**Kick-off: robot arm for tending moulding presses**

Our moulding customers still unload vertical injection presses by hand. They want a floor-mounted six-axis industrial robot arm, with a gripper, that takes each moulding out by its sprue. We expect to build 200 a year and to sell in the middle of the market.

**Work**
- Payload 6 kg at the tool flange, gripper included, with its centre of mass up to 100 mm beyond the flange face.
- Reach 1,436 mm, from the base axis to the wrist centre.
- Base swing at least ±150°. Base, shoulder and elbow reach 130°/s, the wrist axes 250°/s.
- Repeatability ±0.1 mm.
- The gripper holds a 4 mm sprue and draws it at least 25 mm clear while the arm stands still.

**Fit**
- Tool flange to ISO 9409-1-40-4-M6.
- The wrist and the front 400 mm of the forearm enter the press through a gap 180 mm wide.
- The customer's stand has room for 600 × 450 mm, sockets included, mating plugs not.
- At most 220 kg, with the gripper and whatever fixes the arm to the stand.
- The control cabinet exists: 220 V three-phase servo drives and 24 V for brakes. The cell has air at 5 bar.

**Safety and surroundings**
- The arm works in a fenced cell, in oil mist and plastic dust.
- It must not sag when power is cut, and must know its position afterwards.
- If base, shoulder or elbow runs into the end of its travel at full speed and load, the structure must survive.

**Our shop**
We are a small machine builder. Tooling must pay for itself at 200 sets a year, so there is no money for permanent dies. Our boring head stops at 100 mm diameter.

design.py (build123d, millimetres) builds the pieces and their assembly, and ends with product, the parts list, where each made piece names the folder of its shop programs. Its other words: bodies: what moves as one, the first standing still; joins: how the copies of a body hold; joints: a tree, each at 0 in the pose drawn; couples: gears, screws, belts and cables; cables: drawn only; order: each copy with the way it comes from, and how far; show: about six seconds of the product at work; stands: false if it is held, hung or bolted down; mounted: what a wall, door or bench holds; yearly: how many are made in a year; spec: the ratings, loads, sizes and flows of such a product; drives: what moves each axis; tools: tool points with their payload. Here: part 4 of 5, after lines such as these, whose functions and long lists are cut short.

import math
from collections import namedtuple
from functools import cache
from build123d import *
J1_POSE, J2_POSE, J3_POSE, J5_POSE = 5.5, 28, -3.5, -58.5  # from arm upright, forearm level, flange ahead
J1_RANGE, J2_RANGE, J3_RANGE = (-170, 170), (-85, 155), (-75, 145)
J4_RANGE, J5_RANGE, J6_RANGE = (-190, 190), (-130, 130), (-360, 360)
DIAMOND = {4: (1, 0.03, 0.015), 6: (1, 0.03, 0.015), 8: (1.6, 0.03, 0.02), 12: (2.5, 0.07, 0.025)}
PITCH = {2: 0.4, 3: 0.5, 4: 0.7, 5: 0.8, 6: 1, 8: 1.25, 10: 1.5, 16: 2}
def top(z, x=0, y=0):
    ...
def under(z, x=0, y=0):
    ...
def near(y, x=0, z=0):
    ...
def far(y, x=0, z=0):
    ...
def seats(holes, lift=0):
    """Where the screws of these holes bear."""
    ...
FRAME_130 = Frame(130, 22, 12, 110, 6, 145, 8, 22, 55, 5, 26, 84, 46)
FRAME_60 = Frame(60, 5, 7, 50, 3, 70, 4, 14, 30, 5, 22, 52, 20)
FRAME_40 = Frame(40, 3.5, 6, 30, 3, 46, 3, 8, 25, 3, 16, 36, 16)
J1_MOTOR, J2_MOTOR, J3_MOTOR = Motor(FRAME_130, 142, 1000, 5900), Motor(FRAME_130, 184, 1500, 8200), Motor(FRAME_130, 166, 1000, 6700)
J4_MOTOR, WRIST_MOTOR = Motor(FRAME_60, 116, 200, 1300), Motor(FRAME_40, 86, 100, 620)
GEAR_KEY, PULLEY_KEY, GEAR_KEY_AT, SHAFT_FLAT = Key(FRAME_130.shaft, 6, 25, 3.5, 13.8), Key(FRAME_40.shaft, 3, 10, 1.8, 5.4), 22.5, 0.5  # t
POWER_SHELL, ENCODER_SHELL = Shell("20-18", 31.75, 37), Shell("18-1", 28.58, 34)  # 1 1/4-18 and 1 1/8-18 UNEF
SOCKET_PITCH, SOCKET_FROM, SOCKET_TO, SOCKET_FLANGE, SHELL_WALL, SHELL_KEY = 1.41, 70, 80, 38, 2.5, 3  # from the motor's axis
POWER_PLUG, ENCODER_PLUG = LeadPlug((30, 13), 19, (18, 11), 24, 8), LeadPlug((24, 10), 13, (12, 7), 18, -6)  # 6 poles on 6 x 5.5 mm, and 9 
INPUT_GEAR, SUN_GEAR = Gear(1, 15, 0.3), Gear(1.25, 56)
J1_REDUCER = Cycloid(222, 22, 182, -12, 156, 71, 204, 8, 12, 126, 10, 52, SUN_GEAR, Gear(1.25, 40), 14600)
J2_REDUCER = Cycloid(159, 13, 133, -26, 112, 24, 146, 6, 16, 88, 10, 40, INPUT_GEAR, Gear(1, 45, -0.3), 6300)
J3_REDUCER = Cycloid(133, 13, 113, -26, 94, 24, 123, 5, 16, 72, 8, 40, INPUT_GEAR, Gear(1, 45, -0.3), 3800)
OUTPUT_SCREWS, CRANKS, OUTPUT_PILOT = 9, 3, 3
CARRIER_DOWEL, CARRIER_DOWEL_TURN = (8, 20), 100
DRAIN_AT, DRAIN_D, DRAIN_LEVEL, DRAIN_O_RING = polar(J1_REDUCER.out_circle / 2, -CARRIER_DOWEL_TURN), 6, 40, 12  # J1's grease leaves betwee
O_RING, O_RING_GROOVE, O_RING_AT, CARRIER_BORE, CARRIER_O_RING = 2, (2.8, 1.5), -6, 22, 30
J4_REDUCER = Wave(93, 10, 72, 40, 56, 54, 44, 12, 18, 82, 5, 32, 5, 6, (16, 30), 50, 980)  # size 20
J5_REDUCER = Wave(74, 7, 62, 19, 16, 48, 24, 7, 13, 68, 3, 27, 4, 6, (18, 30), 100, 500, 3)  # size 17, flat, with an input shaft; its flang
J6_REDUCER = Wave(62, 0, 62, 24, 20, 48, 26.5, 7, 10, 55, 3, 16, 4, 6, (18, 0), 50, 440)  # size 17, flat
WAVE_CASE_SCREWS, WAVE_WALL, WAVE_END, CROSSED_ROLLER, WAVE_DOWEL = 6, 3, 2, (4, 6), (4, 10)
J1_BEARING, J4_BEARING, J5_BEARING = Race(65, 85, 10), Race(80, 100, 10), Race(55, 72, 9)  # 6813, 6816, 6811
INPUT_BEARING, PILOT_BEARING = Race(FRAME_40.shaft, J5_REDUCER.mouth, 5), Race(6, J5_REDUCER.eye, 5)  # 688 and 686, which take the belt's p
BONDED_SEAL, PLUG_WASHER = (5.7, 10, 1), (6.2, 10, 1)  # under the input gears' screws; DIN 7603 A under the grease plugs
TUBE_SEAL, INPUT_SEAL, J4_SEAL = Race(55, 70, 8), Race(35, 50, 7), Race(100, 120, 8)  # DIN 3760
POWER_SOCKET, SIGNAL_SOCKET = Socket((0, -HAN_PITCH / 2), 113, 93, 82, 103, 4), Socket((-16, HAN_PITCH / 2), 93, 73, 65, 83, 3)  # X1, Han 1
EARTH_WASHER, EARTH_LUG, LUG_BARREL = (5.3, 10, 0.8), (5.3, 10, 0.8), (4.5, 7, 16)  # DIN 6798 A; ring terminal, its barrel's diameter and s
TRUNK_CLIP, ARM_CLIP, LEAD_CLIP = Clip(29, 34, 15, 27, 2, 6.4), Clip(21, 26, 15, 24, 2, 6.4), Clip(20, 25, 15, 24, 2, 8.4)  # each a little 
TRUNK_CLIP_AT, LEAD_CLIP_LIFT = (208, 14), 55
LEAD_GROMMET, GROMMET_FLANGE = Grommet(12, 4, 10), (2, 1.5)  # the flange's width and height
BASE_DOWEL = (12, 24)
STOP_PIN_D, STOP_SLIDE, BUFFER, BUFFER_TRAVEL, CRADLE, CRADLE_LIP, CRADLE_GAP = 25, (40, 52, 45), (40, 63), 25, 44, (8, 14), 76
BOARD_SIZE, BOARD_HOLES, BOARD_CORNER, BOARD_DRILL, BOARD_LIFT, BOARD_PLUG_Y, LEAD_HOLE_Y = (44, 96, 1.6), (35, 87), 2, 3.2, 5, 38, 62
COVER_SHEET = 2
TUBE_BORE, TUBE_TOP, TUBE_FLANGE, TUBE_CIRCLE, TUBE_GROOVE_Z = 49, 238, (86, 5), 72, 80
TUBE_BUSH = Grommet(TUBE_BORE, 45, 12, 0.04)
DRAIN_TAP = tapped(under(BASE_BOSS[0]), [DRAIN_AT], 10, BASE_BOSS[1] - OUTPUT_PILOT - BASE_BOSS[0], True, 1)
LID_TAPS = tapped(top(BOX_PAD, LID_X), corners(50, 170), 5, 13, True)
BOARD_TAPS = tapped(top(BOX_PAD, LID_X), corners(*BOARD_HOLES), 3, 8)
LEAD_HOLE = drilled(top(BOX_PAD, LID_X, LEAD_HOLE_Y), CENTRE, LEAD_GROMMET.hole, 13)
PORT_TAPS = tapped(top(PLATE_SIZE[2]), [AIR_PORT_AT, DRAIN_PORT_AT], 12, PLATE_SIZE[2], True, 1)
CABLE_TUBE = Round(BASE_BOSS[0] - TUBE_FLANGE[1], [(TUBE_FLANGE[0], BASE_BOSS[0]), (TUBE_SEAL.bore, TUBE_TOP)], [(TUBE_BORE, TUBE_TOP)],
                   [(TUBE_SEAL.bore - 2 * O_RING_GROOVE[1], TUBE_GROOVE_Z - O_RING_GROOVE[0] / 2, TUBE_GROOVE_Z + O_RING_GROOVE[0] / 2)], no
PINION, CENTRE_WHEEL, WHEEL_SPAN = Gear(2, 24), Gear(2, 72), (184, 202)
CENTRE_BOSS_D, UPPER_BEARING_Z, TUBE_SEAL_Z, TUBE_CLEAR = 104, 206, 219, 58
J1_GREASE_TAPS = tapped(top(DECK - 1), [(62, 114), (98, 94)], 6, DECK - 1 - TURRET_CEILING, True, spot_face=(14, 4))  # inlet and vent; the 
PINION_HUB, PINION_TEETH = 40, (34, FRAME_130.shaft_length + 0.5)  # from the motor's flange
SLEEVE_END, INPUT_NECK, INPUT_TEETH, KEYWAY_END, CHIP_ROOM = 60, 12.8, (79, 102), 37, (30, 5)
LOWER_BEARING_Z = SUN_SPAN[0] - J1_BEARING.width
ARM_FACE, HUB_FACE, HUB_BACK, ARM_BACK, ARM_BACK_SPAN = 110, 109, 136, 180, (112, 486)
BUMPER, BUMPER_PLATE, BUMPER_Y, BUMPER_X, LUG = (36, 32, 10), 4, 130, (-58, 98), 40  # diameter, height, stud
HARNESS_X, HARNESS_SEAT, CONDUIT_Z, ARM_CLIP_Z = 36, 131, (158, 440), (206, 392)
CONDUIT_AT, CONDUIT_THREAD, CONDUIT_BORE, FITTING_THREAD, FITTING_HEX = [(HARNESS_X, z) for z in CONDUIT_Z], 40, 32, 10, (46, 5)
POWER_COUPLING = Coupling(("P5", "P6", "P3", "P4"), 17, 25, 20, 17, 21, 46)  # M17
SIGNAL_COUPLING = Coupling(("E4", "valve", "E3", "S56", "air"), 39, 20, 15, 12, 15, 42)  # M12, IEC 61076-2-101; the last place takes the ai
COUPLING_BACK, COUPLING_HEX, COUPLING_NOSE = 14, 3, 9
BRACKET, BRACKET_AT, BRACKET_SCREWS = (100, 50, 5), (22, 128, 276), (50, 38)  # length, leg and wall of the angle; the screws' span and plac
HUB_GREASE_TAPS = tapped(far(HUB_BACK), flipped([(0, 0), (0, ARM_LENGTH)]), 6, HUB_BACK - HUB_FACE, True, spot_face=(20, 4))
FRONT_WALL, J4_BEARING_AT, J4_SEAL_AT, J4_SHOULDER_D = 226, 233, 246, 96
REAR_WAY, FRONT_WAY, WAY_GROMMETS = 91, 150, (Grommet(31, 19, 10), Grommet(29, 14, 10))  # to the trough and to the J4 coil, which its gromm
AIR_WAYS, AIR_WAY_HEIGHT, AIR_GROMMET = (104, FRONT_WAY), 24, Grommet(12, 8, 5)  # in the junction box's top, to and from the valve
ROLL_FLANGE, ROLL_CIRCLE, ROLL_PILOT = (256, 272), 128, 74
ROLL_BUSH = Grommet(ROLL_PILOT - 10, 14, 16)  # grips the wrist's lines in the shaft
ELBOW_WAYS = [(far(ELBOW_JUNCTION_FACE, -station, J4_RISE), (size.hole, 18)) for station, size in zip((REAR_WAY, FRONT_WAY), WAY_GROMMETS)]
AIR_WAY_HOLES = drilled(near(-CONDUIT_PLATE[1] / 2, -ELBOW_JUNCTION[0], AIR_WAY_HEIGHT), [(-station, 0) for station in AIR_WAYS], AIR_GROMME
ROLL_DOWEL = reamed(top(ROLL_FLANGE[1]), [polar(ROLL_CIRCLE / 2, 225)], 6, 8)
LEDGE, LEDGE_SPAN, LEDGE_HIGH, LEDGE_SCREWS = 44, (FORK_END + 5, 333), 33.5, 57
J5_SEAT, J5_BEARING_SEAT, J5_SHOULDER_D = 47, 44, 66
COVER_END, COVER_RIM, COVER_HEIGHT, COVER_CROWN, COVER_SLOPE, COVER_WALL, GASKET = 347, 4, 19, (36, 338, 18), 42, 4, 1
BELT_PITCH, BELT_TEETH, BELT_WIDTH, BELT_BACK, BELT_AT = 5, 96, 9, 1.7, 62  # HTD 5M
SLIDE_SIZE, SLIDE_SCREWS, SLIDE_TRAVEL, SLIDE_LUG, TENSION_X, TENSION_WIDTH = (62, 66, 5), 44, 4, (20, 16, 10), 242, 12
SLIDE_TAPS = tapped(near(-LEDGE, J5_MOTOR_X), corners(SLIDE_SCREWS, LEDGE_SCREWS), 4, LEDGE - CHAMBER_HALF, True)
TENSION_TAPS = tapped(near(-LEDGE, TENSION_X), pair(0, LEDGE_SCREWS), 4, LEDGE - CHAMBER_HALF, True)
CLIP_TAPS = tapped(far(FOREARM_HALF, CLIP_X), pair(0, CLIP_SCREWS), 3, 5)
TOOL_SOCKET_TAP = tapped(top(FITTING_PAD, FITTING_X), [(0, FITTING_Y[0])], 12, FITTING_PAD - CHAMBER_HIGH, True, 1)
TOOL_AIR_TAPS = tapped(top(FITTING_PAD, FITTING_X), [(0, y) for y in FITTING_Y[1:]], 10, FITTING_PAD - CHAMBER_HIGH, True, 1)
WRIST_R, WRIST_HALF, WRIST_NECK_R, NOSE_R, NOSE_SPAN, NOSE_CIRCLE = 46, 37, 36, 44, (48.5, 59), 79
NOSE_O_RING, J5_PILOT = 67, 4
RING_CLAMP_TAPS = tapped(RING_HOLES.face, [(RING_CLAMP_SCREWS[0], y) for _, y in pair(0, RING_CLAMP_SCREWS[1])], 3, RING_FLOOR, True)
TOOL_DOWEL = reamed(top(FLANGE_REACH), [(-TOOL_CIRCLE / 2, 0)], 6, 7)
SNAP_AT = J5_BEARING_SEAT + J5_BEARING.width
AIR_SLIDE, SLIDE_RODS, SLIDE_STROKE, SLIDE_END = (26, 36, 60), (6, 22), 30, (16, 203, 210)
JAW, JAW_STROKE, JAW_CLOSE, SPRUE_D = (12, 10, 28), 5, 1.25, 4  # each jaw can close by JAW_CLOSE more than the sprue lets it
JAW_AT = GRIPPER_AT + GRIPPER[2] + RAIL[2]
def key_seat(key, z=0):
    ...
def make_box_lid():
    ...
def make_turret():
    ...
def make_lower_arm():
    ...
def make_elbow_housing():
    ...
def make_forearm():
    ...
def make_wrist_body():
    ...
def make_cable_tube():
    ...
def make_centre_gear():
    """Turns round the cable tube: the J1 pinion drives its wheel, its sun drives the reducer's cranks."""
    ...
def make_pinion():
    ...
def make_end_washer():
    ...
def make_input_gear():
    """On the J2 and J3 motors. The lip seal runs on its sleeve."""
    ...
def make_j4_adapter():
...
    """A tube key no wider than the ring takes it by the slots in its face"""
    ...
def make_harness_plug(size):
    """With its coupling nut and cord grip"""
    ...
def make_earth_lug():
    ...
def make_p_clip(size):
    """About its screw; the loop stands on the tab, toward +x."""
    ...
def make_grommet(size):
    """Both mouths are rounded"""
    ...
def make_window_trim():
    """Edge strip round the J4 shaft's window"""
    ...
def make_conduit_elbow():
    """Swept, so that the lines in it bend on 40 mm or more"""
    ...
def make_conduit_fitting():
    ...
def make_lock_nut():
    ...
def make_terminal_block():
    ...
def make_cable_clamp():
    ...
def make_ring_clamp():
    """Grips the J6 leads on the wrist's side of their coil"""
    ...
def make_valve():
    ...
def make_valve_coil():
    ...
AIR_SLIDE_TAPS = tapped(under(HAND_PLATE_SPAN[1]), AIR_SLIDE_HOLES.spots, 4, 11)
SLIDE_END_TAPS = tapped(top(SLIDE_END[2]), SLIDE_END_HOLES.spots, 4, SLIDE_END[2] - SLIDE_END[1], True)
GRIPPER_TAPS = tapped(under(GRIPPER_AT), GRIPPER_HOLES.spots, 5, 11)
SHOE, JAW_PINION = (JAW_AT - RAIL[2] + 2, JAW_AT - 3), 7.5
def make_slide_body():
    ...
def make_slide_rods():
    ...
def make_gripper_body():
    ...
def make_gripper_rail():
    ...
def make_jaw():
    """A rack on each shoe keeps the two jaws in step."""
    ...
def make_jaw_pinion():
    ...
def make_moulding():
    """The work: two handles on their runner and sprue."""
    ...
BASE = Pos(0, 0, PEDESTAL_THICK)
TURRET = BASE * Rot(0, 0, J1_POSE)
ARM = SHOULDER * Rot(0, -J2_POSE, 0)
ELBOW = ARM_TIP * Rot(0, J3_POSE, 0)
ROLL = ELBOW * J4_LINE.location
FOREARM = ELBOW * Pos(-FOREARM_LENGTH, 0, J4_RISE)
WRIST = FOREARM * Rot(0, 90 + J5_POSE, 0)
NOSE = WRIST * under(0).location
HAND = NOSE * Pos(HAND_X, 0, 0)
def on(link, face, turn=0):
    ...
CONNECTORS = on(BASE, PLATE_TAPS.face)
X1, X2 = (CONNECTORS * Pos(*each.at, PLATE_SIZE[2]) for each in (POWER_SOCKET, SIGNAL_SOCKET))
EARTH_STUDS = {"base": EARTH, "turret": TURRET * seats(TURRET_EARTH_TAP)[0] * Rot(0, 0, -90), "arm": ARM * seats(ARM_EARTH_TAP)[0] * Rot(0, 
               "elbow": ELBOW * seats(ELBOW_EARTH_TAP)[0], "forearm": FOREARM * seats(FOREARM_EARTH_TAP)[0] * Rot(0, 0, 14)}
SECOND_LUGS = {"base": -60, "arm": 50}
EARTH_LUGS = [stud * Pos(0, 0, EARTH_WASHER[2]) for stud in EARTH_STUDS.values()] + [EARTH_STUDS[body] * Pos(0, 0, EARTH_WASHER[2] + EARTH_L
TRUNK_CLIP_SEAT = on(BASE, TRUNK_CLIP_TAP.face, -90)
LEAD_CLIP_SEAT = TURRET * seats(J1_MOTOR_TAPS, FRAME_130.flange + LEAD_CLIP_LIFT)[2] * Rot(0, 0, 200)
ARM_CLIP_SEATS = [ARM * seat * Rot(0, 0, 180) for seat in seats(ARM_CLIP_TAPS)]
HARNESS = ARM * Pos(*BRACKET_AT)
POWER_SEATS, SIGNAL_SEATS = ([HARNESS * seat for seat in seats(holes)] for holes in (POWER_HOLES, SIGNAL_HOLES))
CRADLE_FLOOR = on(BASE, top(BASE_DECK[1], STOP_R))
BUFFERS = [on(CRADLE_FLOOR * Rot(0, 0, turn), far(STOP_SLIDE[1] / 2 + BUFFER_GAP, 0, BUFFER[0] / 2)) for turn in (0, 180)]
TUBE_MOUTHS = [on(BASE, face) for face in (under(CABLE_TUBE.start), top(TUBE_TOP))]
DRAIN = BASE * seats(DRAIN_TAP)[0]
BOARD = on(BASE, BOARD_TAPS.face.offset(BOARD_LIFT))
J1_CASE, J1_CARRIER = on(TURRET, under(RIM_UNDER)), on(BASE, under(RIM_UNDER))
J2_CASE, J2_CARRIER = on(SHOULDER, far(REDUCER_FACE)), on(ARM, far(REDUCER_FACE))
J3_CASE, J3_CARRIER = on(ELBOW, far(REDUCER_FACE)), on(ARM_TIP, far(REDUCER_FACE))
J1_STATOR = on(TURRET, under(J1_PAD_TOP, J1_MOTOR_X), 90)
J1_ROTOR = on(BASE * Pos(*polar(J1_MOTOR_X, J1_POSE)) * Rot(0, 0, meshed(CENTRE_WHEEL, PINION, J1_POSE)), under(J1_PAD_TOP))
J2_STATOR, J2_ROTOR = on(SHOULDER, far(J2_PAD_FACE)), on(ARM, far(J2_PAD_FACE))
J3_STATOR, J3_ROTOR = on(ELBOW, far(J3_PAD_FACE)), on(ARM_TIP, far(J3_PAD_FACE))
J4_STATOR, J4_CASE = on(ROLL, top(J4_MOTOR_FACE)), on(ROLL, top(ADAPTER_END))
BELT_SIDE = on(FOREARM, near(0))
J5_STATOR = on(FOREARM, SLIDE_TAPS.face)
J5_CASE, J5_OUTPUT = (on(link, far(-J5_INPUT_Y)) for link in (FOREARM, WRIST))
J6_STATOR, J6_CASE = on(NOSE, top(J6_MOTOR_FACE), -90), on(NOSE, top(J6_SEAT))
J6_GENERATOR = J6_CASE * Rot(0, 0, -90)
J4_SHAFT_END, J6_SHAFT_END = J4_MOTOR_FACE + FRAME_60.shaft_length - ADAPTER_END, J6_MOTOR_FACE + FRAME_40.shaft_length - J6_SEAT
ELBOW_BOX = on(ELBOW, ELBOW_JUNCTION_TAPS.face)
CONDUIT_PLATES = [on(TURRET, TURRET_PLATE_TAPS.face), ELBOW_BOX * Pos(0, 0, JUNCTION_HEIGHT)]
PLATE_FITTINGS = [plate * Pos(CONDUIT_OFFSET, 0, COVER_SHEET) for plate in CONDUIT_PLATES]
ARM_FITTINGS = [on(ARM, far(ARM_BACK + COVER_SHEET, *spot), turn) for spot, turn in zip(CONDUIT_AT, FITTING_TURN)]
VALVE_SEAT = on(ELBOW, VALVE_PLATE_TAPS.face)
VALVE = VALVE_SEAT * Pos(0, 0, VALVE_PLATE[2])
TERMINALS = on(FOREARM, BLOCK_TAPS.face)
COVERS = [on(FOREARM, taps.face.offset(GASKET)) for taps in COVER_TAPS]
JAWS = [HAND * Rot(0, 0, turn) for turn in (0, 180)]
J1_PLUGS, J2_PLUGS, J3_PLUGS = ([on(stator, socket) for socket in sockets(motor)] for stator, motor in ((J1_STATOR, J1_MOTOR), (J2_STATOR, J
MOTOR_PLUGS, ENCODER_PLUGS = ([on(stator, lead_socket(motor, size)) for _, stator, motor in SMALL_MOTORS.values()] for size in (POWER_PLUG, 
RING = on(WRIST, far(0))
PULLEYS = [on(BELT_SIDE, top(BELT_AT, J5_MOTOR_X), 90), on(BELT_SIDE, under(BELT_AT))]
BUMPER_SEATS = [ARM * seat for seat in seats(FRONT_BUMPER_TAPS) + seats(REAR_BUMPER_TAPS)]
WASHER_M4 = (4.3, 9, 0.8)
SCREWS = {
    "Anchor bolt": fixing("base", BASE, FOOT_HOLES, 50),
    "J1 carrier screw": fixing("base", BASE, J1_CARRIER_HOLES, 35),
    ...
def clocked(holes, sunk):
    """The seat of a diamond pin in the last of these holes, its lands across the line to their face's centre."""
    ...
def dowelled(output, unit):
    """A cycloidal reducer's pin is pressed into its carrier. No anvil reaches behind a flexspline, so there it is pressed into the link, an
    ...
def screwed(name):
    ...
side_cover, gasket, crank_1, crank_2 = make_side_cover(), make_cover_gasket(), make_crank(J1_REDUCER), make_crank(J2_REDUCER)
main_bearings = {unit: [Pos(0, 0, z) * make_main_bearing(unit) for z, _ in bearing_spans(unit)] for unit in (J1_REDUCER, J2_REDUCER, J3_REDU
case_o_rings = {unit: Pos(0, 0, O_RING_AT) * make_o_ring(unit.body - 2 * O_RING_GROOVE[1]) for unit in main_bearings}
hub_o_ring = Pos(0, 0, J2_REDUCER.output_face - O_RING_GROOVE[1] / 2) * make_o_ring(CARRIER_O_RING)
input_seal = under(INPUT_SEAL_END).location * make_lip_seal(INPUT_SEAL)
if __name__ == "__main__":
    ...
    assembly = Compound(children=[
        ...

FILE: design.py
        X1 * make_han_socket(POWER_SOCKET),  # Power socket-1
        X2 * make_han_socket(SIGNAL_SOCKET),  # Signal socket-1
        *[X1 * place * make_han_module() for place in module_places(POWER_SOCKET)],  # Power module
        *[X2 * place * make_han_module() for place in module_places(SIGNAL_SOCKET)],  # Signal module
        CONNECTORS * seats(PORT_TAPS)[0] * make_fitting(AIR_PORT),  # Air port-1
        CONNECTORS * seats(PORT_TAPS)[1] * make_fitting(AIR_PORT),  # Drain port-1
        DRAIN * make_drain_elbow(),  # Drain elbow-1
        *[stud * make_washer(*EARTH_WASHER) for stud in EARTH_STUDS.values()],  # Earth lock washer
        *[place * make_earth_lug() for place in EARTH_LUGS],  # Earth lug
        TRUNK_CLIP_SEAT * make_p_clip(TRUNK_CLIP),  # Trunk clip-1
        LEAD_CLIP_SEAT * Pos(0, 0, -LEAD_CLIP_LIFT) * make_washer(LEAD_CLIP.hole, LEAD_CLIP.width, LEAD_CLIP_LIFT),  # Clip spacer-1
        LEAD_CLIP_SEAT * make_p_clip(LEAD_CLIP),  # Lead clip-1
        on(BASE, LEAD_HOLE.face) * make_grommet(LEAD_GROMMET),  # Lead grommet-1
        BOARD * make_battery_board(),  # Battery board-1
        *[BASE * seat * make_washer(BOARD_DRILL, 6, BOARD_LIFT) for seat in seats(BOARD_TAPS)],  # Board spacer
        on(BASE, LID_TAPS.face) * make_box_lid(),  # Box lid-1
        *[place * make_buffer(BUFFER[0], 0, BUFFER[1]) for place in BUFFERS],  # J1 buffer
        CRADLE_FLOOR * make_stop_slide(),  # Stop slide-1
        CRADLE_FLOOR * make_stop_pin(),  # Stop pin-1
        BASE * make_cable_tube(),  # Cable tube-1
        *[mouth * make_grommet(TUBE_BUSH) for mouth in TUBE_MOUTHS],  # Tube bush
        BASE * Pos(0, 0, TUBE_GROOVE_Z) * make_o_ring(CABLE_TUBE.grooves[0][0]),  # Tube O-ring-1
        J1_CASE * make_cycloid_case(J1_REDUCER),  # J1 reducer case-1
        J1_CARRIER * make_carrier(J1_REDUCER),  # J1 carrier-1
        *[J1_CASE * bearing for bearing in main_bearings[J1_REDUCER]],  # J1 main bearing
        *[J1_CARRIER * place * crank_1 for place in crank_places(J1_REDUCER)],  # J1 crank
        J1_CASE * case_o_rings[J1_REDUCER],  # J1 O-ring-1
        J1_CARRIER * Pos(*DRAIN_AT, J1_REDUCER.output_face - O_RING_GROOVE[1] / 2) * make_o_ring(DRAIN_O_RING),  # Drain O-ring-1
        *[dowelled(*output) * make_diamond_pin(*CARRIER_DOWEL) for output in ((J1_CARRIER, J1_REDUCER), (J2_CARRIER, J2_REDUCER), (J3_CARRIER, J3_REDUCER))],  # Carrier dowel
        BASE * Pos(0, 0, LOWER_BEARING_Z) * make_outer_ring(J1_BEARING),  # Lower bearing outer ring-1
        BASE * Pos(0, 0, LOWER_BEARING_Z) * make_inner_ring(J1_BEARING),  # Lower bearing inner ring-1
        BASE * Pos(0, 0, UPPER_BEARING_Z) * make_outer_ring(J1_BEARING),  # Upper bearing outer ring-1
        BASE * Pos(0, 0, UPPER_BEARING_Z) * make_inner_ring(J1_BEARING),  # Upper bearing inner ring-1
        BASE * make_centre_gear(),  # Centre gear-1
        BASE * Pos(0, 0, TUBE_SEAL_Z) * make_lip_seal(TUBE_SEAL),  # Tube seal-1
        TURRET * make_turret(),  # Turret-1
        TURRET * seats(J1_GREASE_TAPS)[0] * make_nipple(),  # J1 grease nipple-1
        J1_STATOR * Pos(0, 0, O_RING_GROOVE[1] / 2) * make_o_ring(FRAME_130.pilot),  # J1 motor O-ring-1
        J1_STATOR * make_stator(J1_MOTOR),  # J1 stator-1
        J1_STATOR * make_brake(J1_MOTOR),  # J1 brake-1
        J1_STATOR * make_encoder(J1_MOTOR),  # J1 encoder-1
        J1_ROTOR * make_rotor(J1_MOTOR, GEAR_KEY, GEAR_KEY_AT),  # J1 rotor-1
        J1_ROTOR * make_pinion(),  # Pinion-1
        J1_ROTOR * Pos(0, 0, PINION_TEETH[1]) * make_end_washer(),  # End washer-1
        *[rotor * Pos(0, 0, GEAR_KEY_AT) * make_key(GEAR_KEY) for rotor in (J1_ROTOR, J2_ROTOR, J3_ROTOR)],  # Key

        *[rotor * make_input_gear() for rotor in (J2_ROTOR, J3_ROTOR)],  # Input gear
        *[rotor * Pos(0, 0, INPUT_TEETH[1]) * make_washer(*BONDED_SEAL) for rotor in (J2_ROTOR, J3_ROTOR)],  # Bonded seal
        *[SCREWS[f"{axis} grease plug"].places[0] * Pos(0, 0, -PLUG_WASHER[2]) * make_washer(*PLUG_WASHER) for axis in ("J1", "J2", "J3")],  # Plug washer
        *[stator * input_seal for stator in (J2_STATOR, J3_STATOR)],  # Input seal
        *[place * make_plug(ENCODER_SHELL, True) for place in (J1_PLUGS[1], J2_PLUGS[1])],  # Elbow plug
        J2_PLUGS[0] * make_plug(POWER_SHELL, True),  # Elbow power plug-1
        *[place * make_plug(POWER_SHELL, False) for place in (J1_PLUGS[0], J3_PLUGS[0])],  # Straight plug
        J3_PLUGS[1] * make_plug(ENCODER_SHELL, False),  # Straight encoder plug-1
        ELBOW_BOX * make_junction_box(),  # Junction box-1
        *[place * make_conduit_plate() for place in CONDUIT_PLATES],  # Conduit plate
        *[place * make_conduit_fitting() for place in PLATE_FITTINGS],  # Conduit fitting
        on(ELBOW, ELBOW_WAYS[0][0]) * make_grommet(WAY_GROMMETS[0]),  # Trough grommet-1
        on(ELBOW, ELBOW_WAYS[1][0]) * make_grommet(WAY_GROMMETS[1]),  # Coil grommet-1
        *[ELBOW_BOX * seat * make_grommet(AIR_GROMMET) for seat in seats(AIR_WAY_HOLES)],  # Air grommet
        J2_STATOR * make_stator(J2_MOTOR),  # J2 stator-1
        J2_STATOR * make_brake(J2_MOTOR),  # J2 brake-1
        J2_STATOR * make_encoder(J2_MOTOR),  # J2 encoder-1
        J2_ROTOR * make_rotor(J2_MOTOR, GEAR_KEY, GEAR_KEY_AT),  # J2 rotor-1
        J2_CASE * make_cycloid_case(J2_REDUCER),  # J2 reducer case-1
        J2_CARRIER * make_carrier(J2_REDUCER),  # J2 carrier-1
        *[J2_CASE * bearing for bearing in main_bearings[J2_REDUCER]],  # J2 main bearing
        *[J2_CARRIER * place * crank_2 for place in crank_places(J2_REDUCER)],  # J2 crank
        J2_CASE * case_o_rings[J2_REDUCER],  # J2 O-ring-1
        *[carrier * hub_o_ring for carrier in (J2_CARRIER, J3_CARRIER)],  # Hub O-ring
        ARM * make_lower_arm(),  # Lower arm-1
        *[ARM * seat * make_nipple() for seat in seats(HUB_GREASE_TAPS)],  # Hub grease nipple
        *[seat * make_bumper_plate() for seat in BUMPER_SEATS],  # Bumper plate
        *[seat * make_buffer(BUMPER[0], BUMPER_PLATE, BUMPER[1]) for seat in BUMPER_SEATS],  # Bumper
        *[seat * make_p_clip(ARM_CLIP) for seat in ARM_CLIP_SEATS],  # Arm clip
        HARNESS * make_harness_bracket(),  # Harness bracket-1
        *[seat * make_harness_socket(POWER_COUPLING) for seat in POWER_SEATS],  # Harness socket
        *[seat * make_panel_nut(POWER_COUPLING) for seat in POWER_SEATS],  # Harness nut
        *[seat * make_harness_plug(POWER_COUPLING) for seat in POWER_SEATS],  # Harness plug
        *[seat * make_harness_socket(SIGNAL_COUPLING) for seat in SIGNAL_SEATS[:-1]],  # Harness signal socket
        *[seat * make_panel_nut(SIGNAL_COUPLING) for seat in (*SIGNAL_SEATS[:-1], on(SIGNAL_SEATS[-1], under(-BRACKET[2])))],  # Harness signal nut
        *[seat * make_harness_plug(SIGNAL_COUPLING) for seat in SIGNAL_SEATS[:-1]],  # Harness signal plug
        SIGNAL_SEATS[-1] * make_fitting(AIR_PORT),  # Air union-1
        *[on(ARM, near(ARM_BACK + COVER_SHEET, 0, z)) * make_entry_plate() for z in CONDUIT_Z],  # Entry plate
        on(ARM, near(ARM_BACK + COVER_SHEET)) * make_arm_cover(),  # Arm cover-1
        *[place * make_conduit_elbow() for place in ARM_FITTINGS],  # Conduit elbow
        *[on(place, under(-COVER_SHEET), 30) * make_lock_nut() for place in ARM_FITTINGS + PLATE_FITTINGS],  # Lock nut
        J3_CASE * make_cycloid_case(J3_REDUCER),  # J3 reducer case-1
        J3_CARRIER * make_carrier(J3_REDUCER),  # J3 carrier-1
        *[J3_CASE * bearing for bearing in main_bearings[J3_REDUCER]],  # J3 main bearing
        *[J3_CARRIER * place * make_crank(J3_REDUCER) for place in crank_places(J3_REDUCER)],  # J3 crank
        J3_CASE * case_o_rings[J3_REDUCER],  # J3 O-ring-1
        ELBOW * make_elbow_housing(),  # Elbow housing-1
        J3_STATOR * make_stator(J3_MOTOR),  # J3 stator-1
        J3_STATOR * make_brake(J3_MOTOR),  # J3 brake-1
        J3_STATOR * make_encoder(J3_MOTOR),  # J3 encoder-1
        J3_ROTOR * make_rotor(J3_MOTOR, GEAR_KEY, GEAR_KEY_AT),  # J3 rotor-1
        VALVE_SEAT * make_valve_plate(),  # Valve plate-1
        VALVE * make_valve(),  # Valve-1
        VALVE * make_valve_coil(),  # Valve coil-1
        ROLL * make_j4_adapter(),  # J4 adapter-1
        J4_STATOR * Pos(0, 0, O_RING_GROOVE[1] / 2) * make_o_ring(FRAME_60.pilot),  # J4 motor O-ring-1
        J4_STATOR * make_stator(J4_MOTOR),  # J4 stator-1
        J4_STATOR * make_brake(J4_MOTOR),  # J4 brake-1
        J4_STATOR * make_encoder(J4_MOTOR),  # J4 encoder-1
        J4_STATOR * make_rotor(J4_MOTOR),  # J4 rotor-1
        J4_CASE * make_circular_spline(J4_REDUCER),  # J4 circular spline-1
        J4_CASE * make_crossed_roller(J4_REDUCER),  # J4 crossed roller-1
        J4_CASE * make_flexspline(J4_REDUCER),  # J4 flexspline-1
        J4_CASE * make_wave_generator(J4_REDUCER, FRAME_60, J4_SHAFT_END),  # J4 wave generator-1
        on(ROLL, top(J4_BEARING_AT)) * make_outer_ring(J4_BEARING),  # J4 bearing outer ring-1
        on(ROLL, top(J4_BEARING_AT)) * make_inner_ring(J4_BEARING),  # J4 bearing inner ring-1
        on(ROLL, top(J4_SEAL_AT)) * make_lip_seal(J4_SEAL),  # J4 seal-1
        ROLL * make_j4_shaft(),  # J4 shaft-1
        ROLL * make_window_trim(),  # Window trim-1
        on(ROLL, top(ROLL_FLANGE[1] + 4)) * make_grommet(ROLL_BUSH),  # Roll bush-1
        *[dowelled(*output) * make_diamond_pin(*WAVE_DOWEL) for output in ((J4_CASE, J4_REDUCER), (J5_OUTPUT, J5_REDUCER), (J6_CASE, J6_REDUCER))],  # Output dowel
        *[place * make_motor_plug(POWER_PLUG) for place in MOTOR_PLUGS],  # Motor plug
        *[place * make_motor_plug(ENCODER_PLUG) for place in ENCODER_PLUGS],  # Encoder plug
        ROLL * clocked(ROLL_DOWEL, ROLL_DOWEL.depth) * make_diamond_pin(ROLL_DOWEL.d, 16),  # Forearm dowel-1
        FOREARM * make_forearm(),  # Forearm-1
        *[place * side_cover for place in COVERS],  # Side cover
        *[place * Pos(0, 0, -(GASKET + GASKET_SHEET) / 2) * gasket for place in COVERS],  # Cover gasket
        FOREARM * seats(TOOL_SOCKET_TAP)[0] * make_fitting(TOOL_SOCKET),  # Tool socket-1
        *[FOREARM * seat * make_fitting(TOOL_AIR) for seat in seats(TOOL_AIR_TAPS)],  # Tool air fitting
        TERMINALS * make_terminal_block(),  # Terminal block-1
        on(FOREARM, CLIP_TAPS.face) * make_cable_clamp(),  # Cable clamp-1
        J5_STATOR * make_slide_plate(),  # Slide plate-1
        *[FOREARM * seat * make_washer(*WASHER_M4) for seat in seats(SLIDE_TAPS, SLIDE_SIZE[2])],  # Slide washer
        on(FOREARM, TENSION_TAPS.face) * make_tension_block(),  # Tension block-1
        J5_STATOR * make_stator(WRIST_MOTOR),  # J5 stator-1
        J5_STATOR * make_brake(WRIST_MOTOR),  # J5 brake-1
        J5_STATOR * make_encoder(WRIST_MOTOR),  # J5 encoder-1
        J5_STATOR * Rot(0, 0, 90) * make_rotor(WRIST_MOTOR, PULLEY_KEY, BELT_AT - LEDGE),  # J5 rotor-1
        *[place * make_belt_pulley() for place in PULLEYS],  # Belt pulley
        *[place * make_key(PULLEY_KEY) for place in PULLEYS],  # Pulley key
        *[on(place, key_seat(PULLEY_KEY).offset(PULLEY_KEY.width + 6)) * make_set_screw() for place in PULLEYS],  # Set screw
        BELT_SIDE * make_belt(),  # Belt-1
        J5_CASE * make_circular_spline(J5_REDUCER),  # J5 circular spline-1
        J5_CASE * make_crossed_roller(J5_REDUCER),  # J5 crossed roller-1
        J5_OUTPUT * make_flexspline(J5_REDUCER),  # J5 flexspline-1
        J5_CASE * make_wave_generator(J5_REDUCER, FRAME_40),  # J5 wave generator-1
        J5_CASE * make_shaft_bearing(INPUT_BEARING),  # J5 input bearing-1
        J5_OUTPUT * Pos(0, 0, PILOT_BEARING_AT) * make_shaft_bearing(PILOT_BEARING),  # J5 pilot bearing-1
        on(FOREARM, far(J5_BEARING_SEAT)) * make_outer_ring(J5_BEARING),  # J5 bearing outer ring-1
        on(FOREARM, far(J5_BEARING_SEAT)) * make_inner_ring(J5_BEARING),  # J5 bearing inner ring-1
        RING * make_hollow_ring(),  # Hollow ring-1
        on(RING, RING_CLAMP_TAPS.face) * make_ring_clamp(),  # Ring clamp-1
        on(WRIST, far(SNAP_AT)) * make_snap_ring(),  # Snap ring-1
        WRIST * make_wrist_body(),  # Wrist body-1
        NOSE * make_j6_adapter(),  # J6 adapter-1
        on(NOSE, top(NOSE_SPAN[1] + O_RING_GROOVE[1] / 2)) * make_o_ring(NOSE_O_RING),  # Nose O-ring-1
        J6_STATOR * make_stator(WRIST_MOTOR),  # J6 stator-1
        J6_STATOR * make_brake(WRIST_MOTOR),  # J6 brake-1
        J6_STATOR * make_encoder(WRIST_MOTOR),  # J6 encoder-1
        J6_STATOR * make_rotor(WRIST_MOTOR),  # J6 rotor-1
        J6_CASE * make_circular_spline(J6_REDUCER),  # J6 circular spline-1
        J6_CASE * make_crossed_roller(J6_REDUCER),  # J6 crossed roller-1
        J6_CASE * make_flexspline(J6_REDUCER),  # J6 flexspline-1
        J6_GENERATOR * make_wave_generator(J6_REDUCER, FRAME_40, J6_SHAFT_END),  # J6 wave generator-1
        NOSE * make_tool_flange(),  # Tool flange-1
        NOSE * seats(TOOL_DOWEL, -TOOL_DOWEL.depth)[0] * make_dowel(TOOL_DOWEL.d, 12),  # Tool dowel-1
        NOSE * make_hand_plate(),  # Hand plate-1
        HAND * make_slide_body(),  # Air slide body-1
        HAND * make_slide_rods(),  # Air slide rods-1
        NOSE * make_mid_plate(),  # Mid plate-1
        HAND * make_gripper_body(),  # Gripper body-1
        HAND * make_gripper_rail(),  # Gripper rail-1
        *[place * make_jaw() for place in JAWS],  # Jaw
        HAND * make_jaw_pinion(),  # Jaw pinion-1
        *[place * make_finger() for place in JAWS],  # Finger
        HAND * make_moulding(),  # Moulding-1
        *screwed("Anchor bolt"),  # Anchor bolt
        *screwed("J1 carrier screw"),  # J1 carrier screw
        *screwed("Tube screw"),  # Tube screw
        *screwed("Bottom cover screw"),  # Bottom cover screw
        *screwed("Connector plate screw"),  # Connector plate screw
        *screwed("Socket screw"),  # Socket screw
        *screwed("Base earth screw"),  # Base earth screw
        *screwed("Turret earth screw"),  # Turret earth screw
        *screwed("Arm earth screw"),  # Arm earth screw
        *screwed("Elbow earth screw"),  # Elbow earth screw
        *screwed("Forearm earth screw"),  # Forearm earth screw
        *screwed("Clip screw"),  # Clip screw
        *screwed("Board screw"),  # Board screw
        *screwed("Lid screw"),  # Lid screw
        *screwed("J1 case screw"),  # J1 case screw
        *screwed("J1 motor screw"),  # J1 motor screw
        *screwed("Lead clip screw"),  # Lead clip screw
        *screwed("J1 grease plug"),  # J1 grease plug
        *screwed("Pinion screw"),  # Pinion screw
        *screwed("J2 case screw"),  # J2 case screw
        *screwed("J2 motor screw"),  # J2 motor screw
        *screwed("J2 grease plug"),  # J2 grease plug
        *screwed("J2 gear screw"),  # J2 gear screw
        *screwed("Conduit plate screw"),  # Conduit plate screw
        *screwed("J2 output screw"),  # J2 output screw
        *screwed("J3 output screw"),  # J3 output screw
        *screwed("Arm clip screw"),  # Arm clip screw
        *screwed("Harness screw"),  # Harness screw
        *screwed("Arm cover screw"),  # Arm cover screw
        *screwed("J3 case screw"),  # J3 case screw
        *screwed("J3 motor screw"),  # J3 motor screw
        *screwed("J3 grease plug"),  # J3 grease plug
        *screwed("J3 gear screw"),  # J3 gear screw
        *screwed("Elbow box screw"),  # Elbow box screw
        *screwed("Valve plate screw"),  # Valve plate screw
        *screwed("Valve screw"),  # Valve screw
        *screwed("J4 adapter screw"),  # J4 adapter screw
        *screwed("J4 motor screw"),  # J4 motor screw
        *screwed("J4 case screw"),  # J4 case screw
        *screwed("J4 generator screw"),  # J4 generator screw
        *screwed("J4 output screw"),  # J4 output screw
        *screwed("Forearm screw"),  # Forearm screw
        *screwed("J5 case screw"),  # J5 case screw
        *screwed("J5 motor screw"),  # J5 motor screw
        *screwed("Slide screw"),  # Slide screw
        *screwed("Tension block screw"),  # Tension block screw
        *screwed("Tension screw"),  # Tension screw
        *screwed("Terminal block screw"),  # Terminal block screw
        *screwed("Clamp screw"),  # Clamp screw
        *screwed("Side cover screw"),  # Side cover screw
        *screwed("J5 output screw"),  # J5 output screw
        *screwed("Ring screw"),  # Ring screw
        *screwed("Ring clamp screw"),  # Ring clamp screw
        *screwed("J4 plug screw"),  # J4 plug screw
        *screwed("J5 plug screw"),  # J5 plug screw
        *screwed("J6 plug screw"),  # J6 plug screw
        *screwed("Nose screw"),  # Nose screw
        *screwed("J6 case screw"),  # J6 case screw
        *screwed("J6 motor screw"),  # J6 motor screw
        *screwed("J6 generator screw"),  # J6 generator screw
        *screwed("J6 output screw"),  # J6 output screw
        *screwed("Hand screw"),  # Hand screw
        *screwed("Air slide screw"),  # Air slide screw
        *screwed("Mid plate screw"),  # Mid plate screw
        *screwed("Gripper screw"),  # Gripper screw
        *screwed("Rear finger screw"),  # Rear finger screw
        *screwed("Front finger screw"),  # Front finger screw
    ])

# ================================================================ pieces
GREEN, MOTOR_BLACK, BRIGHT, DARK, PALE = "#a4bd3a paint", "#17181b paint", "steel", "blackened steel", "aluminium"
IRON, CAST_ALLOY, ALLOY, GEAR_STEEL, SHEET = "ductile iron", "aluminium A356", "aluminium 6061-T6", "case-hardening steel 16MnCr5", "steel DC01"
PAINTED_SCREWS = ("Forearm screw", "Side cover screw", "Lid screw", "J2 case screw", "J3 case screw", "Arm cover screw")


def made(body, material, finish):
    return body, {"material": material, "finish": finish}


def bought(body, name, grams=None, finish=BRIGHT, material="steel", threads=(), **more):
    given = {"grams": grams and round(grams, 1), "threads": list(threads), **more}
    return body, {"bought": name, "finish": finish, "material": material, **{word: value for word, value in given.items() if value}}


def thread(face, d, pitch, length, male):
    return {"male": male, "d": d, "pitch": pitch, "from": list(face.origin), "to": list(face.offset(length).origin)}


def threads(holes):
    return [thread(Plane(seat), holes.d, holes.pitch, -holes.depth, False) for seat in seats(holes)]


def servo(axis, motor, body, finish=MOTOR_BLACK, tapped_end=True):
    name = f"{axis} AC servo motor {motor.frame.side} mm, 220 V {motor.watts} W, with shaft seal, thermal protector, 24 V brake and 17-bit absolute encoder"
    if motor.frame is FRAME_130:
        stator, brake, encoder = [], *([thread(socket, shell.thread, SOCKET_PITCH, SOCKET_TO - SOCKET_FROM, True)] for socket, shell in zip(sockets(motor), (POWER_SHELL, ENCODER_SHELL)))
    else:
        stator, brake, encoder = threads(lead_taps(motor, POWER_PLUG)), threads(lead_taps(motor, ENCODER_PLUG)), []
    return {f"{axis} stator": bought(body, name, 0.54 * motor.grams, finish, threads=stator), f"{axis} rotor": bought(f"{axis} rotor", name, 0.23 * motor.grams, threads=threads(end_tap(motor)) * tapped_end),
            f"{axis} brake": bought(body, name, 0.17 * motor.grams, finish, threads=brake), f"{axis} encoder": bought(body, name, 0.06 * motor.grams, "#24262b paint", "aluminium", encoder)}


def cycloidal(axis, unit, case, carrier, finish):
    name = f"{axis} cycloidal reducer, {unit.flange} mm flange, {unit.pins} pins, with main bearings"
    return {f"{axis} reducer case": bought(case, name, 0.33 * unit.grams, finish), f"{axis} carrier": bought(carrier, name, 0.49 * unit.grams, DARK, threads=threads(carrier_taps(unit))),
            f"{axis} main bearing": bought(2 * [case], name), f"{axis} crank": bought(cranks(axis), name),
            f"{axis} O-ring": bought(case, f"ORING {unit.body - 2 * O_RING_GROOVE[1]:g}x{O_RING}", None, "black rubber", "rubber NBR")}


def cranks(axis):
    return [f"{axis} crank {k + 1}" for k in range(CRANKS)]


def strain_wave(axis, unit, case, output, generator):
    name = f"{axis} strain wave reducer {unit.ratio}:1, {unit.body} mm, with crossed roller bearing" + " and an input shaft on two sealed ball bearings" * (unit is J5_REDUCER)
    return {f"{axis} circular spline": bought(case, name, 0.42 * unit.grams, threads=[] if unit.flange_height else threads(J6_CASE_TAPS)),
            f"{axis} crossed roller": bought(case, name), f"{axis} flexspline": bought(output, name, 0.3 * unit.grams, threads=threads(wave_taps(unit))),
            f"{axis} wave generator": bought(generator, name)}


def ball_bearing(where, name, grams, outer, inner):
    return {f"{where} bearing outer ring": bought(outer, name, 0.6 * grams), f"{where} bearing inner ring": bought(inner, name, 0.4 * grams)}


def diamond_pin(bodies, d, length):
    return bought(bodies, f"diamond dowel pin {d} x {length}, shank p6, head {d - DIAMOND[d][1]:g}, hardened and ground")


def lip_seal(body, race):
    return bought(body, "shaft seal DIN 3760 A {} x {} x {} NBR".format(*race), 0.3 * race.outside, "black rubber", "rubber NBR")


def o_ring(body, bore):
    return bought(body, f"ORING {bore:g}x{O_RING}", None, "black rubber", "rubber NBR")


def grommet(body, size):
    if size.tight < 0.1:
        return bought(body, f"snap bushing for a {size.hole} mm hole, bore {size.bore}", None, "black plastic", "PA6")
    return bought(body, f"split cable grommet for a {size.hole} mm hole, bore {size.bore}", None, "black rubber", "rubber NBR")


def p_clip(body, size):
    return bought(body, f"rubber-lined cable clamp DIN 3016, {size.bore} x {size.width}, for M{int(size.hole)}", 0.7 * size.outside, "black rubber")


def conduit_fitting(bodies, shape, grams):
    return bought(bodies, f"conduit fitting M40, {shape}, with strain relief and gasket", grams, "black plastic", "PA6", [thread(top(0), CONDUIT_THREAD, 1.5, -FITTING_THREAD, True)])


def parallel_key(bodies, size):
    return bought(bodies, f"parallel key DIN 6885 A {size.width} x {size.width} x {size.length}")


def nipple(body):
    return bought(body, "grease nipple DIN 71412 A M6", 3, "zinc steel", threads=[thread(top(0), 6, 1, -5.5, True)])


def bulkhead(body, name, fitting):
    return bought(body, name, 25, "nickel", "brass", [thread(top(0), fitting.thread, 1, -fitting.inside, True)])


def plug(bodies, style, shell):
    nut = thread(top(1), shell.thread, SOCKET_PITCH, SOCKET_TO - SOCKET_FROM - 1, False)
    return bought(bodies, f"circular plug {style} {shell.insert}S with cable clamp", 3.2 * shell.nut, "#3a3d44 paint", "aluminium", [nut])


def couplings(name, size, poles, socket_grams, plug_grams):
    bodies, kind = ["arm" for each in size.lines if each != "air"], f"M{size.thread}x1, screw-locked, {poles}"
    nose = COUPLING_HEX + COUPLING_NOSE
    return {f"{name} socket": bought(bodies, f"circular panel socket {kind}, for rear mounting", socket_grams, "nickel", "brass", [thread(top(0), size.thread, 1, nose, True)]),
            f"{name} nut": bought(len(size.lines) * ["arm"], f"slotted ring nut M{size.thread}x1, for a tube key", None, "nickel", "brass", [thread(top(0), size.thread, 1, COUPLING_HEX, False)]),
            f"{name} plug": bought(bodies, f"circular plug {kind}", plug_grams, "black plastic", "brass", [thread(top(nose), size.thread, 1, 1 - COUPLING_NOSE, False)])}


J1_UNIT, J5_UNIT = cycloidal("J1", J1_REDUCER, "turret", "base", DARK), strain_wave("J5", J5_REDUCER, "forearm", "wrist", "J5 input")
BUMPER_NAME = "polyurethane buffer {} x {} on a steel plate and stud M{}".format(*BUMPER)
AIR_SLIDE_NAME, GRIPPER_NAME = "twin-rod air cylinder 10 x 30, spring extended", "parallel gripper: single-acting air cylinder 20 mm, jaws coupled by rack and pinion, with position sensor"
X1_NAME = "heavy-duty socket Han 16B in bulkhead housing with two locking levers; frame with earth, three CD modules of 3 x 40 A and 4 x 10 A, and a DD module of 12 x 10 A, 250 V"
X2_NAME = "heavy-duty socket Han 10B in bulkhead housing with two locking levers; frame with two DD modules of 12 contacts and a module of 36"
VALVE_NAME = "double 3/2 solenoid valve 24 V 2 x 0.35 W"
PIECES = {
    "Pedestal plate": made("base", "mild steel S235", "#9a9ca0 paint"),
    "Base dowel": bought("base", "ISO2338 {}x{}".format(*BASE_DOWEL)),
    "Base diamond pin": diamond_pin("base", *BASE_DOWEL),
    "Base": made("base", IRON, GREEN),
    "Bottom cover": made("base", SHEET, "zinc steel"),
    "Connector plate": made("base", "aluminium 5052-H32", PALE),
    "Power socket": bought("base", X1_NAME, 270, "grey paint", "aluminium"),
    "Signal socket": bought("base", X2_NAME, 190, "grey paint", "aluminium"),
    "Power module": bought(POWER_SOCKET.modules * ["base"], X1_NAME, 15, "grey plastic", "PC"),
    "Signal module": bought(SIGNAL_SOCKET.modules * ["base"], X2_NAME, 15, "grey plastic", "PC"),
    "Air port": bulkhead("base", "push-in bulkhead fitting M12x1 for 6 mm tube", AIR_PORT),
    "Drain port": bulkhead("base", "push-in bulkhead fitting M12x1 for 8 mm tube, with blanking plug", AIR_PORT),
    "Drain elbow": bought("base", "push-in swivel elbow M10x1 for 8 mm tube", 22, "nickel", "brass", [thread(top(0), DRAIN_TAP.d, DRAIN_TAP.pitch, -DRAIN_ELBOW[0], True)]),
    "Earth lock washer": bought(list(EARTH_STUDS), "serrated lock washer DIN 6798 A 5.3", 0.3, "zinc steel"),
    "Earth lug": bought([*EARTH_STUDS, *SECOND_LUGS], "ring terminal M5 for the earth wire, 2.5 mm2", 1.2, "tin", "copper"),
    "Trunk clip": p_clip("base", TRUNK_CLIP),
    "Clip spacer": bought("turret", f"spacer 8.4 x 15 x {LEAD_CLIP_LIFT}", 52, DARK),
    "Lead clip": p_clip("turret", LEAD_CLIP),
    "Lead grommet": grommet("base", LEAD_GROMMET),
    "Battery board": made("base", "FR4", "#1d6b35 plastic"),
    "Board spacer": bought(4 * ["base"], "spacer 3.2 x 6 x 5", 0.2, "white plastic", "PA6"),
    "Box lid": made("base", CAST_ALLOY, GREEN),
    "J1 buffer": bought(2 * ["base"], "polyurethane buffer {} x {}, 95 Shore A".format(*BUFFER), 95, "#b5621b plastic", "polyurethane"),
    "Stop slide": made("base", "steel C45", DARK),
    "Stop pin": made("base", "alloy steel 42CrMo4", DARK),
    "Cable tube": made("base", "steel C45", DARK),

    "Tube O-ring": o_ring("base", CABLE_TUBE.grooves[0][0]),
    "Tube bush": grommet(2 * ["base"], TUBE_BUSH),
    **J1_UNIT,
    "Drain O-ring": o_ring("base", DRAIN_O_RING),
    "Carrier dowel": diamond_pin(["base", "arm", "arm"], *CARRIER_DOWEL),
    **ball_bearing("Lower", J1_UNIT["J1 carrier"][1]["bought"], 128, "base", "centre gear"),
    **ball_bearing("Upper", "deep-groove ball bearing 6813, 65 x 85 x 10", 128, "turret", "centre gear"),
    "Centre gear": made("centre gear", GEAR_STEEL, BRIGHT),
    "Tube seal": lip_seal("turret", TUBE_SEAL),
    "Turret": made("turret", IRON, GREEN),
    "J1 grease nipple": nipple("turret"),
    "J1 motor O-ring": o_ring("turret", FRAME_130.pilot),
    **servo("J1", J1_MOTOR, "turret"),
    "Pinion": made("J1 rotor", GEAR_STEEL, BRIGHT),
    "End washer": made("J1 rotor", "steel C45", DARK),
    "Key": parallel_key(["J1 rotor", "J2 rotor", "J3 rotor"], GEAR_KEY),
    "Input gear": made(["J2 rotor", "J3 rotor"], GEAR_STEEL, BRIGHT),
    "Bonded seal": bought(["J2 rotor", "J3 rotor"], "bonded sealing washer {} x {} x {}".format(*BONDED_SEAL), 0.4, "zinc steel"),
    "Plug washer": bought(["turret", "turret", "elbow"], "sealing washer DIN 7603 A 6 x 10 x 1", 0.4, "copper", "copper"),
    "Input seal": lip_seal(["turret", "elbow"], INPUT_SEAL),
    "Elbow plug": plug(2 * ["turret"], "MS3108", ENCODER_SHELL),
    "Elbow power plug": plug("turret", "MS3108", POWER_SHELL),
    "Straight plug": plug(["turret", "elbow"], "MS3106", POWER_SHELL),
    "Straight encoder plug": plug("elbow", "MS3106", ENCODER_SHELL),
    "Junction box": made("elbow", "aluminium 6063-T6", GREEN),
    "Conduit plate": made(["turret", "elbow"], SHEET, GREEN),
    "Conduit fitting": conduit_fitting(["turret", "elbow"], "straight, swivelling", 45),
    "Trough grommet": grommet("elbow", WAY_GROMMETS[0]),
    "Coil grommet": grommet("elbow", WAY_GROMMETS[1]),
    "Air grommet": grommet(2 * ["elbow"], AIR_GROMMET),
    **servo("J2", J2_MOTOR, "turret"),
    **cycloidal("J2", J2_REDUCER, "turret", "arm", GREEN),
    "Hub O-ring": o_ring(2 * ["arm"], CARRIER_O_RING),
    "Lower arm": made("arm", IRON, GREEN),
    "Hub grease nipple": nipple(2 * ["arm"]),
    "Bumper plate": bought(4 * ["arm"], BUMPER_NAME, 38, "zinc steel", threads=[thread(top(0), BUMPER[2], PITCH[BUMPER[2]], -1.2 * BUMPER[2], True)]),
    "Bumper": bought(4 * ["arm"], BUMPER_NAME, 34, "#b5621b plastic", "polyurethane"),
    "Arm clip": p_clip(2 * ["arm"], ARM_CLIP),
    "Harness bracket": made("arm", "aluminium 6063-T6", MOTOR_BLACK),
    **couplings("Harness", POWER_COUPLING, "3 x 20 A 630 V with earth and brake pair, in four codings", 25, 40),
    **couplings("Harness signal", SIGNAL_COUPLING, "one each of 4, 8, 12 and 17 poles", 12, 15),
    "Air union": bulkhead("arm", "push-in bulkhead fitting M12x1 for 6 mm tube", AIR_PORT),
    "Entry plate": made(2 * ["arm"], SHEET, GREEN),
    "Arm cover": made("arm", SHEET, GREEN),
    "Conduit elbow": conduit_fitting(2 * ["arm"], "swept through 90 degrees", 80),
    "Lock nut": bought(["arm", "arm", "turret", "elbow"], "gland lock nut M40x1.5", 24, "nickel", "brass", [thread(top(0), CONDUIT_THREAD, 1.5, FITTING_HEX[1], False)]),
    **cycloidal("J3", J3_REDUCER, "elbow", "arm", GREEN),
    "Elbow housing": made("elbow", CAST_ALLOY, GREEN),
    **servo("J3", J3_MOTOR, "elbow"),
    "Valve plate": made("elbow", "aluminium 5052-H32", PALE),
    "Valve": bought("elbow", VALVE_NAME, 65, PALE, "aluminium"),
    "Valve coil": bought("elbow", VALVE_NAME, 30, "black plastic", "PA6"),
    "J4 adapter": made("elbow", ALLOY, PALE),
    "J4 motor O-ring": o_ring("elbow", FRAME_60.pilot),
    **servo("J4", J4_MOTOR, "elbow", PALE),
    **strain_wave("J4", J4_REDUCER, "elbow", "forearm", "J4 rotor"),
    **ball_bearing("J4", "deep-groove ball bearing 6816-2RS, 80 x 100 x 10", 150, "elbow", "forearm"),
    "J4 seal": lip_seal("elbow", J4_SEAL),
    "J4 shaft": made("forearm", "aluminium 7075-T6", GREEN),
    "Window trim": bought("forearm", "rubber edge strip for a 4.5 mm wall, cut to length", None, "black rubber", "rubber NBR"),
    "Roll bush": grommet("forearm", ROLL_BUSH),
    "Output dowel": diamond_pin(["forearm", "wrist", "flange"], *WAVE_DOWEL),
    "Motor plug": bought(["elbow", "forearm", "wrist"], "motor power plug, keyed, sealed, for two M2 screws: 3 phases 250 V 5 A, earth and brake pair", 5, "black plastic", "PA6"),
    "Encoder plug": bought(["elbow", "forearm", "wrist"], "encoder plug, keyed, sealed, for two M2 screws, 9 poles", 3, "black plastic", "PA6"),
    "Forearm dowel": diamond_pin("forearm", ROLL_DOWEL.d, 16),
    "Forearm": made("forearm", CAST_ALLOY, GREEN),
    "Side cover": made(2 * ["forearm"], CAST_ALLOY, GREEN),
    "Cover gasket": made(2 * ["forearm"], "rubber NBR", "#6f8228 rubber"),
    "Tool socket": bulkhead("forearm", "panel socket M12x1, 5 poles, with its plug", TOOL_SOCKET),
    "Tool air fitting": bulkhead(2 * ["forearm"], "push-in bulkhead fitting M10x1 for 4 mm tube", TOOL_AIR),
    "Terminal block": bought("forearm", "plug-in terminal block, 30 poles, with flange and cord grips", 60, "grey plastic", "PA6"),
    "Cable clamp": bought("forearm", "cable clamp for a 5 and a 4 mm lead", 3, "black plastic", "PA6"),
    "Slide plate": made("forearm", "steel C45", DARK),
    "Slide washer": bought(4 * ["forearm"], "ISO7089 M4"),
    "Tension block": made("forearm", ALLOY, PALE),
    **servo("J5", WRIST_MOTOR, "forearm", tapped_end=False),
    "Belt pulley": made(["J5 rotor", "J5 input"], ALLOY, PALE),
    "Pulley key": parallel_key(["J5 rotor", "J5 input"], PULLEY_KEY),
    "Set screw": bought(["J5 rotor", "J5 input"], "ISO4026 M3x6", None, DARK),
    "Belt": bought("forearm", f"toothed belt HTD {BELT_TEETH * BELT_PITCH}-5M-{BELT_WIDTH}", 16, "black rubber", "rubber CR"),
    **J5_UNIT,
    "J5 input bearing": bought("forearm", J5_UNIT["J5 flexspline"][1]["bought"]),
    "J5 pilot bearing": bought("wrist", J5_UNIT["J5 flexspline"][1]["bought"]),
    **ball_bearing("J5", "deep-groove ball bearing 6811-2RS, 55 x 72 x 9", 83, "forearm", "wrist"),
    "Hollow ring": made("wrist", "steel C45", DARK),
    "Ring clamp": bought("wrist", "cable clamp for a 5 and a 4 mm lead, with its foot along them", 2, "black plastic", "PA6"),
    "Snap ring": bought("wrist", "circlip DIN 471 55 x 2", 11, DARK, "spring steel", flexible=True),
    "Wrist body": made("wrist", CAST_ALLOY, GREEN),
    "J6 adapter": made("wrist", ALLOY, GREEN),
    "Nose O-ring": o_ring("wrist", NOSE_O_RING),
    **servo("J6", WRIST_MOTOR, "wrist"),
    **strain_wave("J6", J6_REDUCER, "wrist", "flange", "J6 rotor"),
    "Tool flange": made("flange", "alloy steel 42CrMo4", BRIGHT),
    "Tool dowel": bought("flange", "ISO2338 6x12"),
    "Hand plate": made("flange", ALLOY, PALE),
    "Air slide body": bought("flange", AIR_SLIDE_NAME, 130, PALE, "aluminium", threads(AIR_SLIDE_TAPS)),
    "Air slide rods": bought("slide", AIR_SLIDE_NAME, 40, threads=threads(SLIDE_END_TAPS)),
    "Mid plate": made("slide", ALLOY, PALE),
    "Gripper body": bought("slide", GRIPPER_NAME, 150, PALE, "aluminium", threads(GRIPPER_TAPS)),
    "Gripper rail": bought("slide", GRIPPER_NAME, 35, "#8a7660 paint"),
    "Jaw": bought(["rear jaw", "front jaw"], GRIPPER_NAME, 30),
    "Jaw pinion": bought("jaw pinion", GRIPPER_NAME),
    "Finger": made(["rear jaw", "front jaw"], ALLOY, PALE),
    "Moulding": bought("slide", "moulding on its sprue", 14, "white plastic", "PP", prop=True),
    # Socket screws are of class 12.9 and set with threadlocker, which also seals the through taps; the earth screws have their lock washers.
    # Faces that close a grease room, a cable room or the wrist, and have no O-ring, get liquid gasket, which is not drawn
    **{name: bought(len(places) * [body], f"ISO4762 M{m}x{length}", None, GREEN if name in PAINTED_SCREWS else DARK) for name, (body, m, length, places) in SCREWS.items()},
}
BODY_OF = {f"{name}-{k + 1}": body for name, (bodies, _) in PIECES.items() for k, body in enumerate(bodies if isinstance(bodies, list) else [bodies])}


def copies(*names):
    return [copy for name in names for copy in BODY_OF if name in (copy, copy.rpartition("-")[0])]


def point(place, *spot):
    return [round(v, 3) for v in (place * Pos(*spot or (0, 0, 0))).position]


def way(place, *direction):
    return [round(v, 6) for v in (place * Pos(*direction or (0, 0, 1))).position - place.position]


# ================================================================ motion
def hinge(name, parent, child, place, sense=1, limits=None, pose=0):
    joint = {"name": name, "type": "hinge", "on": parent, "moves": child, "at": point(place), "axis": way(place, 0, 0, sense)}
    return dict(joint, range=[end - pose for end in limits]) if limits else joint


def slide(name, parent, child, direction, stroke, back=0):
    return {"name": name, "type": "slide", "on": parent, "moves": child, "at": point(HAND, 0, 0, JAW_AT), "axis": way(HAND, *direction), "range": [-back, stroke - back]}


# Every gear turns about the same sense of axis as its joint.
CARRIERS = {"J1": ("base", J1_CARRIER, J1_REDUCER, -1), "J2": ("arm", J2_CARRIER, J2_REDUCER, -1), "J3": ("arm", J3_CARRIER, J3_REDUCER, 1)}
JOINTS = [
    hinge("J1", "base", "turret", BASE, 1, J1_RANGE, J1_POSE),
    hinge("J2", "turret", "arm", J2_CASE, -1, J2_RANGE, J2_POSE),
    hinge("J3", "arm", "elbow", J3_CASE, 1, J3_RANGE, J3_POSE),
    hinge("J4", "elbow", "forearm", J4_CASE, 1, J4_RANGE),
    hinge("J5", "forearm", "wrist", J5_CASE, 1, J5_RANGE, J5_POSE),
    hinge("J6", "wrist", "flange", J6_CASE, 1, J6_RANGE),
    slide("lift", "flange", "slide", (0, 0, -1), SLIDE_STROKE),
    slide("grip", "slide", "rear jaw", (1, 0, 0), JAW_STROKE, JAW_CLOSE),  # the jaws stall on the sprue; without it the fingers all but meet
    slide("front jaw", "slide", "front jaw", (-1, 0, 0), JAW_STROKE, JAW_CLOSE),
    hinge("jaw pinion", "slide", "jaw pinion", HAND * Pos(0, 0, SHOE[0]), -1),
    *[hinge(crank, body, crank, carrier * place, sense) for axis, (body, carrier, unit, sense) in CARRIERS.items() for crank, place in zip(cranks(axis), crank_places(unit))],
    hinge("centre gear", "base", "centre gear", BASE * Pos(0, 0, LOWER_BEARING_Z)),
    hinge("J1 rotor", "turret", "J1 rotor", J1_STATOR, -1),
    hinge("J2 rotor", "turret", "J2 rotor", J2_STATOR, -1),
    hinge("J3 rotor", "elbow", "J3 rotor", J3_STATOR),
    hinge("J4 rotor", "elbow", "J4 rotor", J4_STATOR),
    hinge("J5 input", "forearm", "J5 input", J5_CASE),
    hinge("J5 rotor", "forearm", "J5 rotor", J5_STATOR, -1),
    hinge("J6 rotor", "wrist", "J6 rotor", J6_STATOR),
]


def sun_turns(unit):
    """Turns of the sun against the carrier, for one turn of the case."""
    return -unit.pins * unit.planet.teeth / unit.sun.teeth


def couple(follows, drive, ratio, *between, **how):
    return {"follows": follows, "drive": drive, "ratio": ratio, "between": list(between), **how}


J1_RATIO = (1 - sun_turns(J1_REDUCER)) * CENTRE_WHEEL.teeth / PINION.teeth  # 114.4
J2_RATIO, J3_RATIO = 1 - sun_turns(J2_REDUCER), sun_turns(J3_REDUCER) - 1  # 121 and -121
COUPLES = [
    *[couple(crank, axis, unit.pins * (-1 if axis == "J2" else 1), f"{axis} crank-{k + 1}", f"{axis} {'carrier' if axis == 'J2' else 'reducer case'}-1", unit=True)
      for axis, (_, _, unit, _) in CARRIERS.items() for k, crank in enumerate(cranks(axis))],
    couple("centre gear", "J1 crank 1", -J1_REDUCER.planet.teeth / SUN_GEAR.teeth, "Centre gear-1", "J1 crank-1"),
    couple("J1 rotor", "J1", J1_RATIO, "Pinion-1", "Centre gear-1", planet=True),
    couple("J2 rotor", "J2", J2_RATIO, "Input gear-1", "J2 crank-1", planet=True),
    couple("J3 rotor", "J3", J3_RATIO, "Input gear-2", "J3 crank-1", planet=True),
    couple("J4 rotor", "J4", -J4_REDUCER.ratio, "J4 wave generator-1", "J4 flexspline-1", unit=True),
    couple("J5 input", "J5", -J5_REDUCER.ratio, "J5 wave generator-1", "J5 flexspline-1", unit=True),
    {"follows": "J5 rotor", "drive": "J5 input", "between": ["Belt pulley-1", "Belt pulley-2"], "belt": "Belt-1"},
    couple("J6 rotor", "J6", -J6_REDUCER.ratio, "J6 wave generator-1", "J6 flexspline-1", unit=True),
    couple("jaw pinion", "grip", 360 / (math.pi * JAW_PINION), "Jaw pinion-1", "Jaw-1", unit=True),
    couple("front jaw", "jaw pinion", math.pi * JAW_PINION / 360, "Jaw-2", "Jaw pinion-1", unit=True),
]


def servo_drive(axis, rated, peak, speed):
    return {"joint": axis, "by": [f"{axis} stator-1", f"{axis} rotor-1"], "rated": rated, "peak": peak, "speed": speed, "brake": True}


# Motor torque x ratio x 0.75, or the reducer's rating where that is lower. The 130 mm motors give 4.8 and 7.2 N m and turn
# to 3,500 rpm, the small ones 0.64 and 0.32 N m and 5,000 rpm; each peaks at three times that torque.
DRIVES = [
    servo_drive("J1", 400, 1200, 150), servo_drive("J2", 412, 1029, 160), servo_drive("J3", 245, 612, 170),
    servo_drive("J4", 24, 56, 400), servo_drive("J5", 16, 37, 300), servo_drive("J6", 11, 23, 550),
    {"joint": "lift", "by": ["Air slide body-1", "Air slide rods-1"], "rated": 35, "peak": 42, "speed": 300},
    {"joint": "grip", "by": ["Gripper rail-1", "Jaw-1"], "rated": 33, "peak": 40, "speed": 50},
]
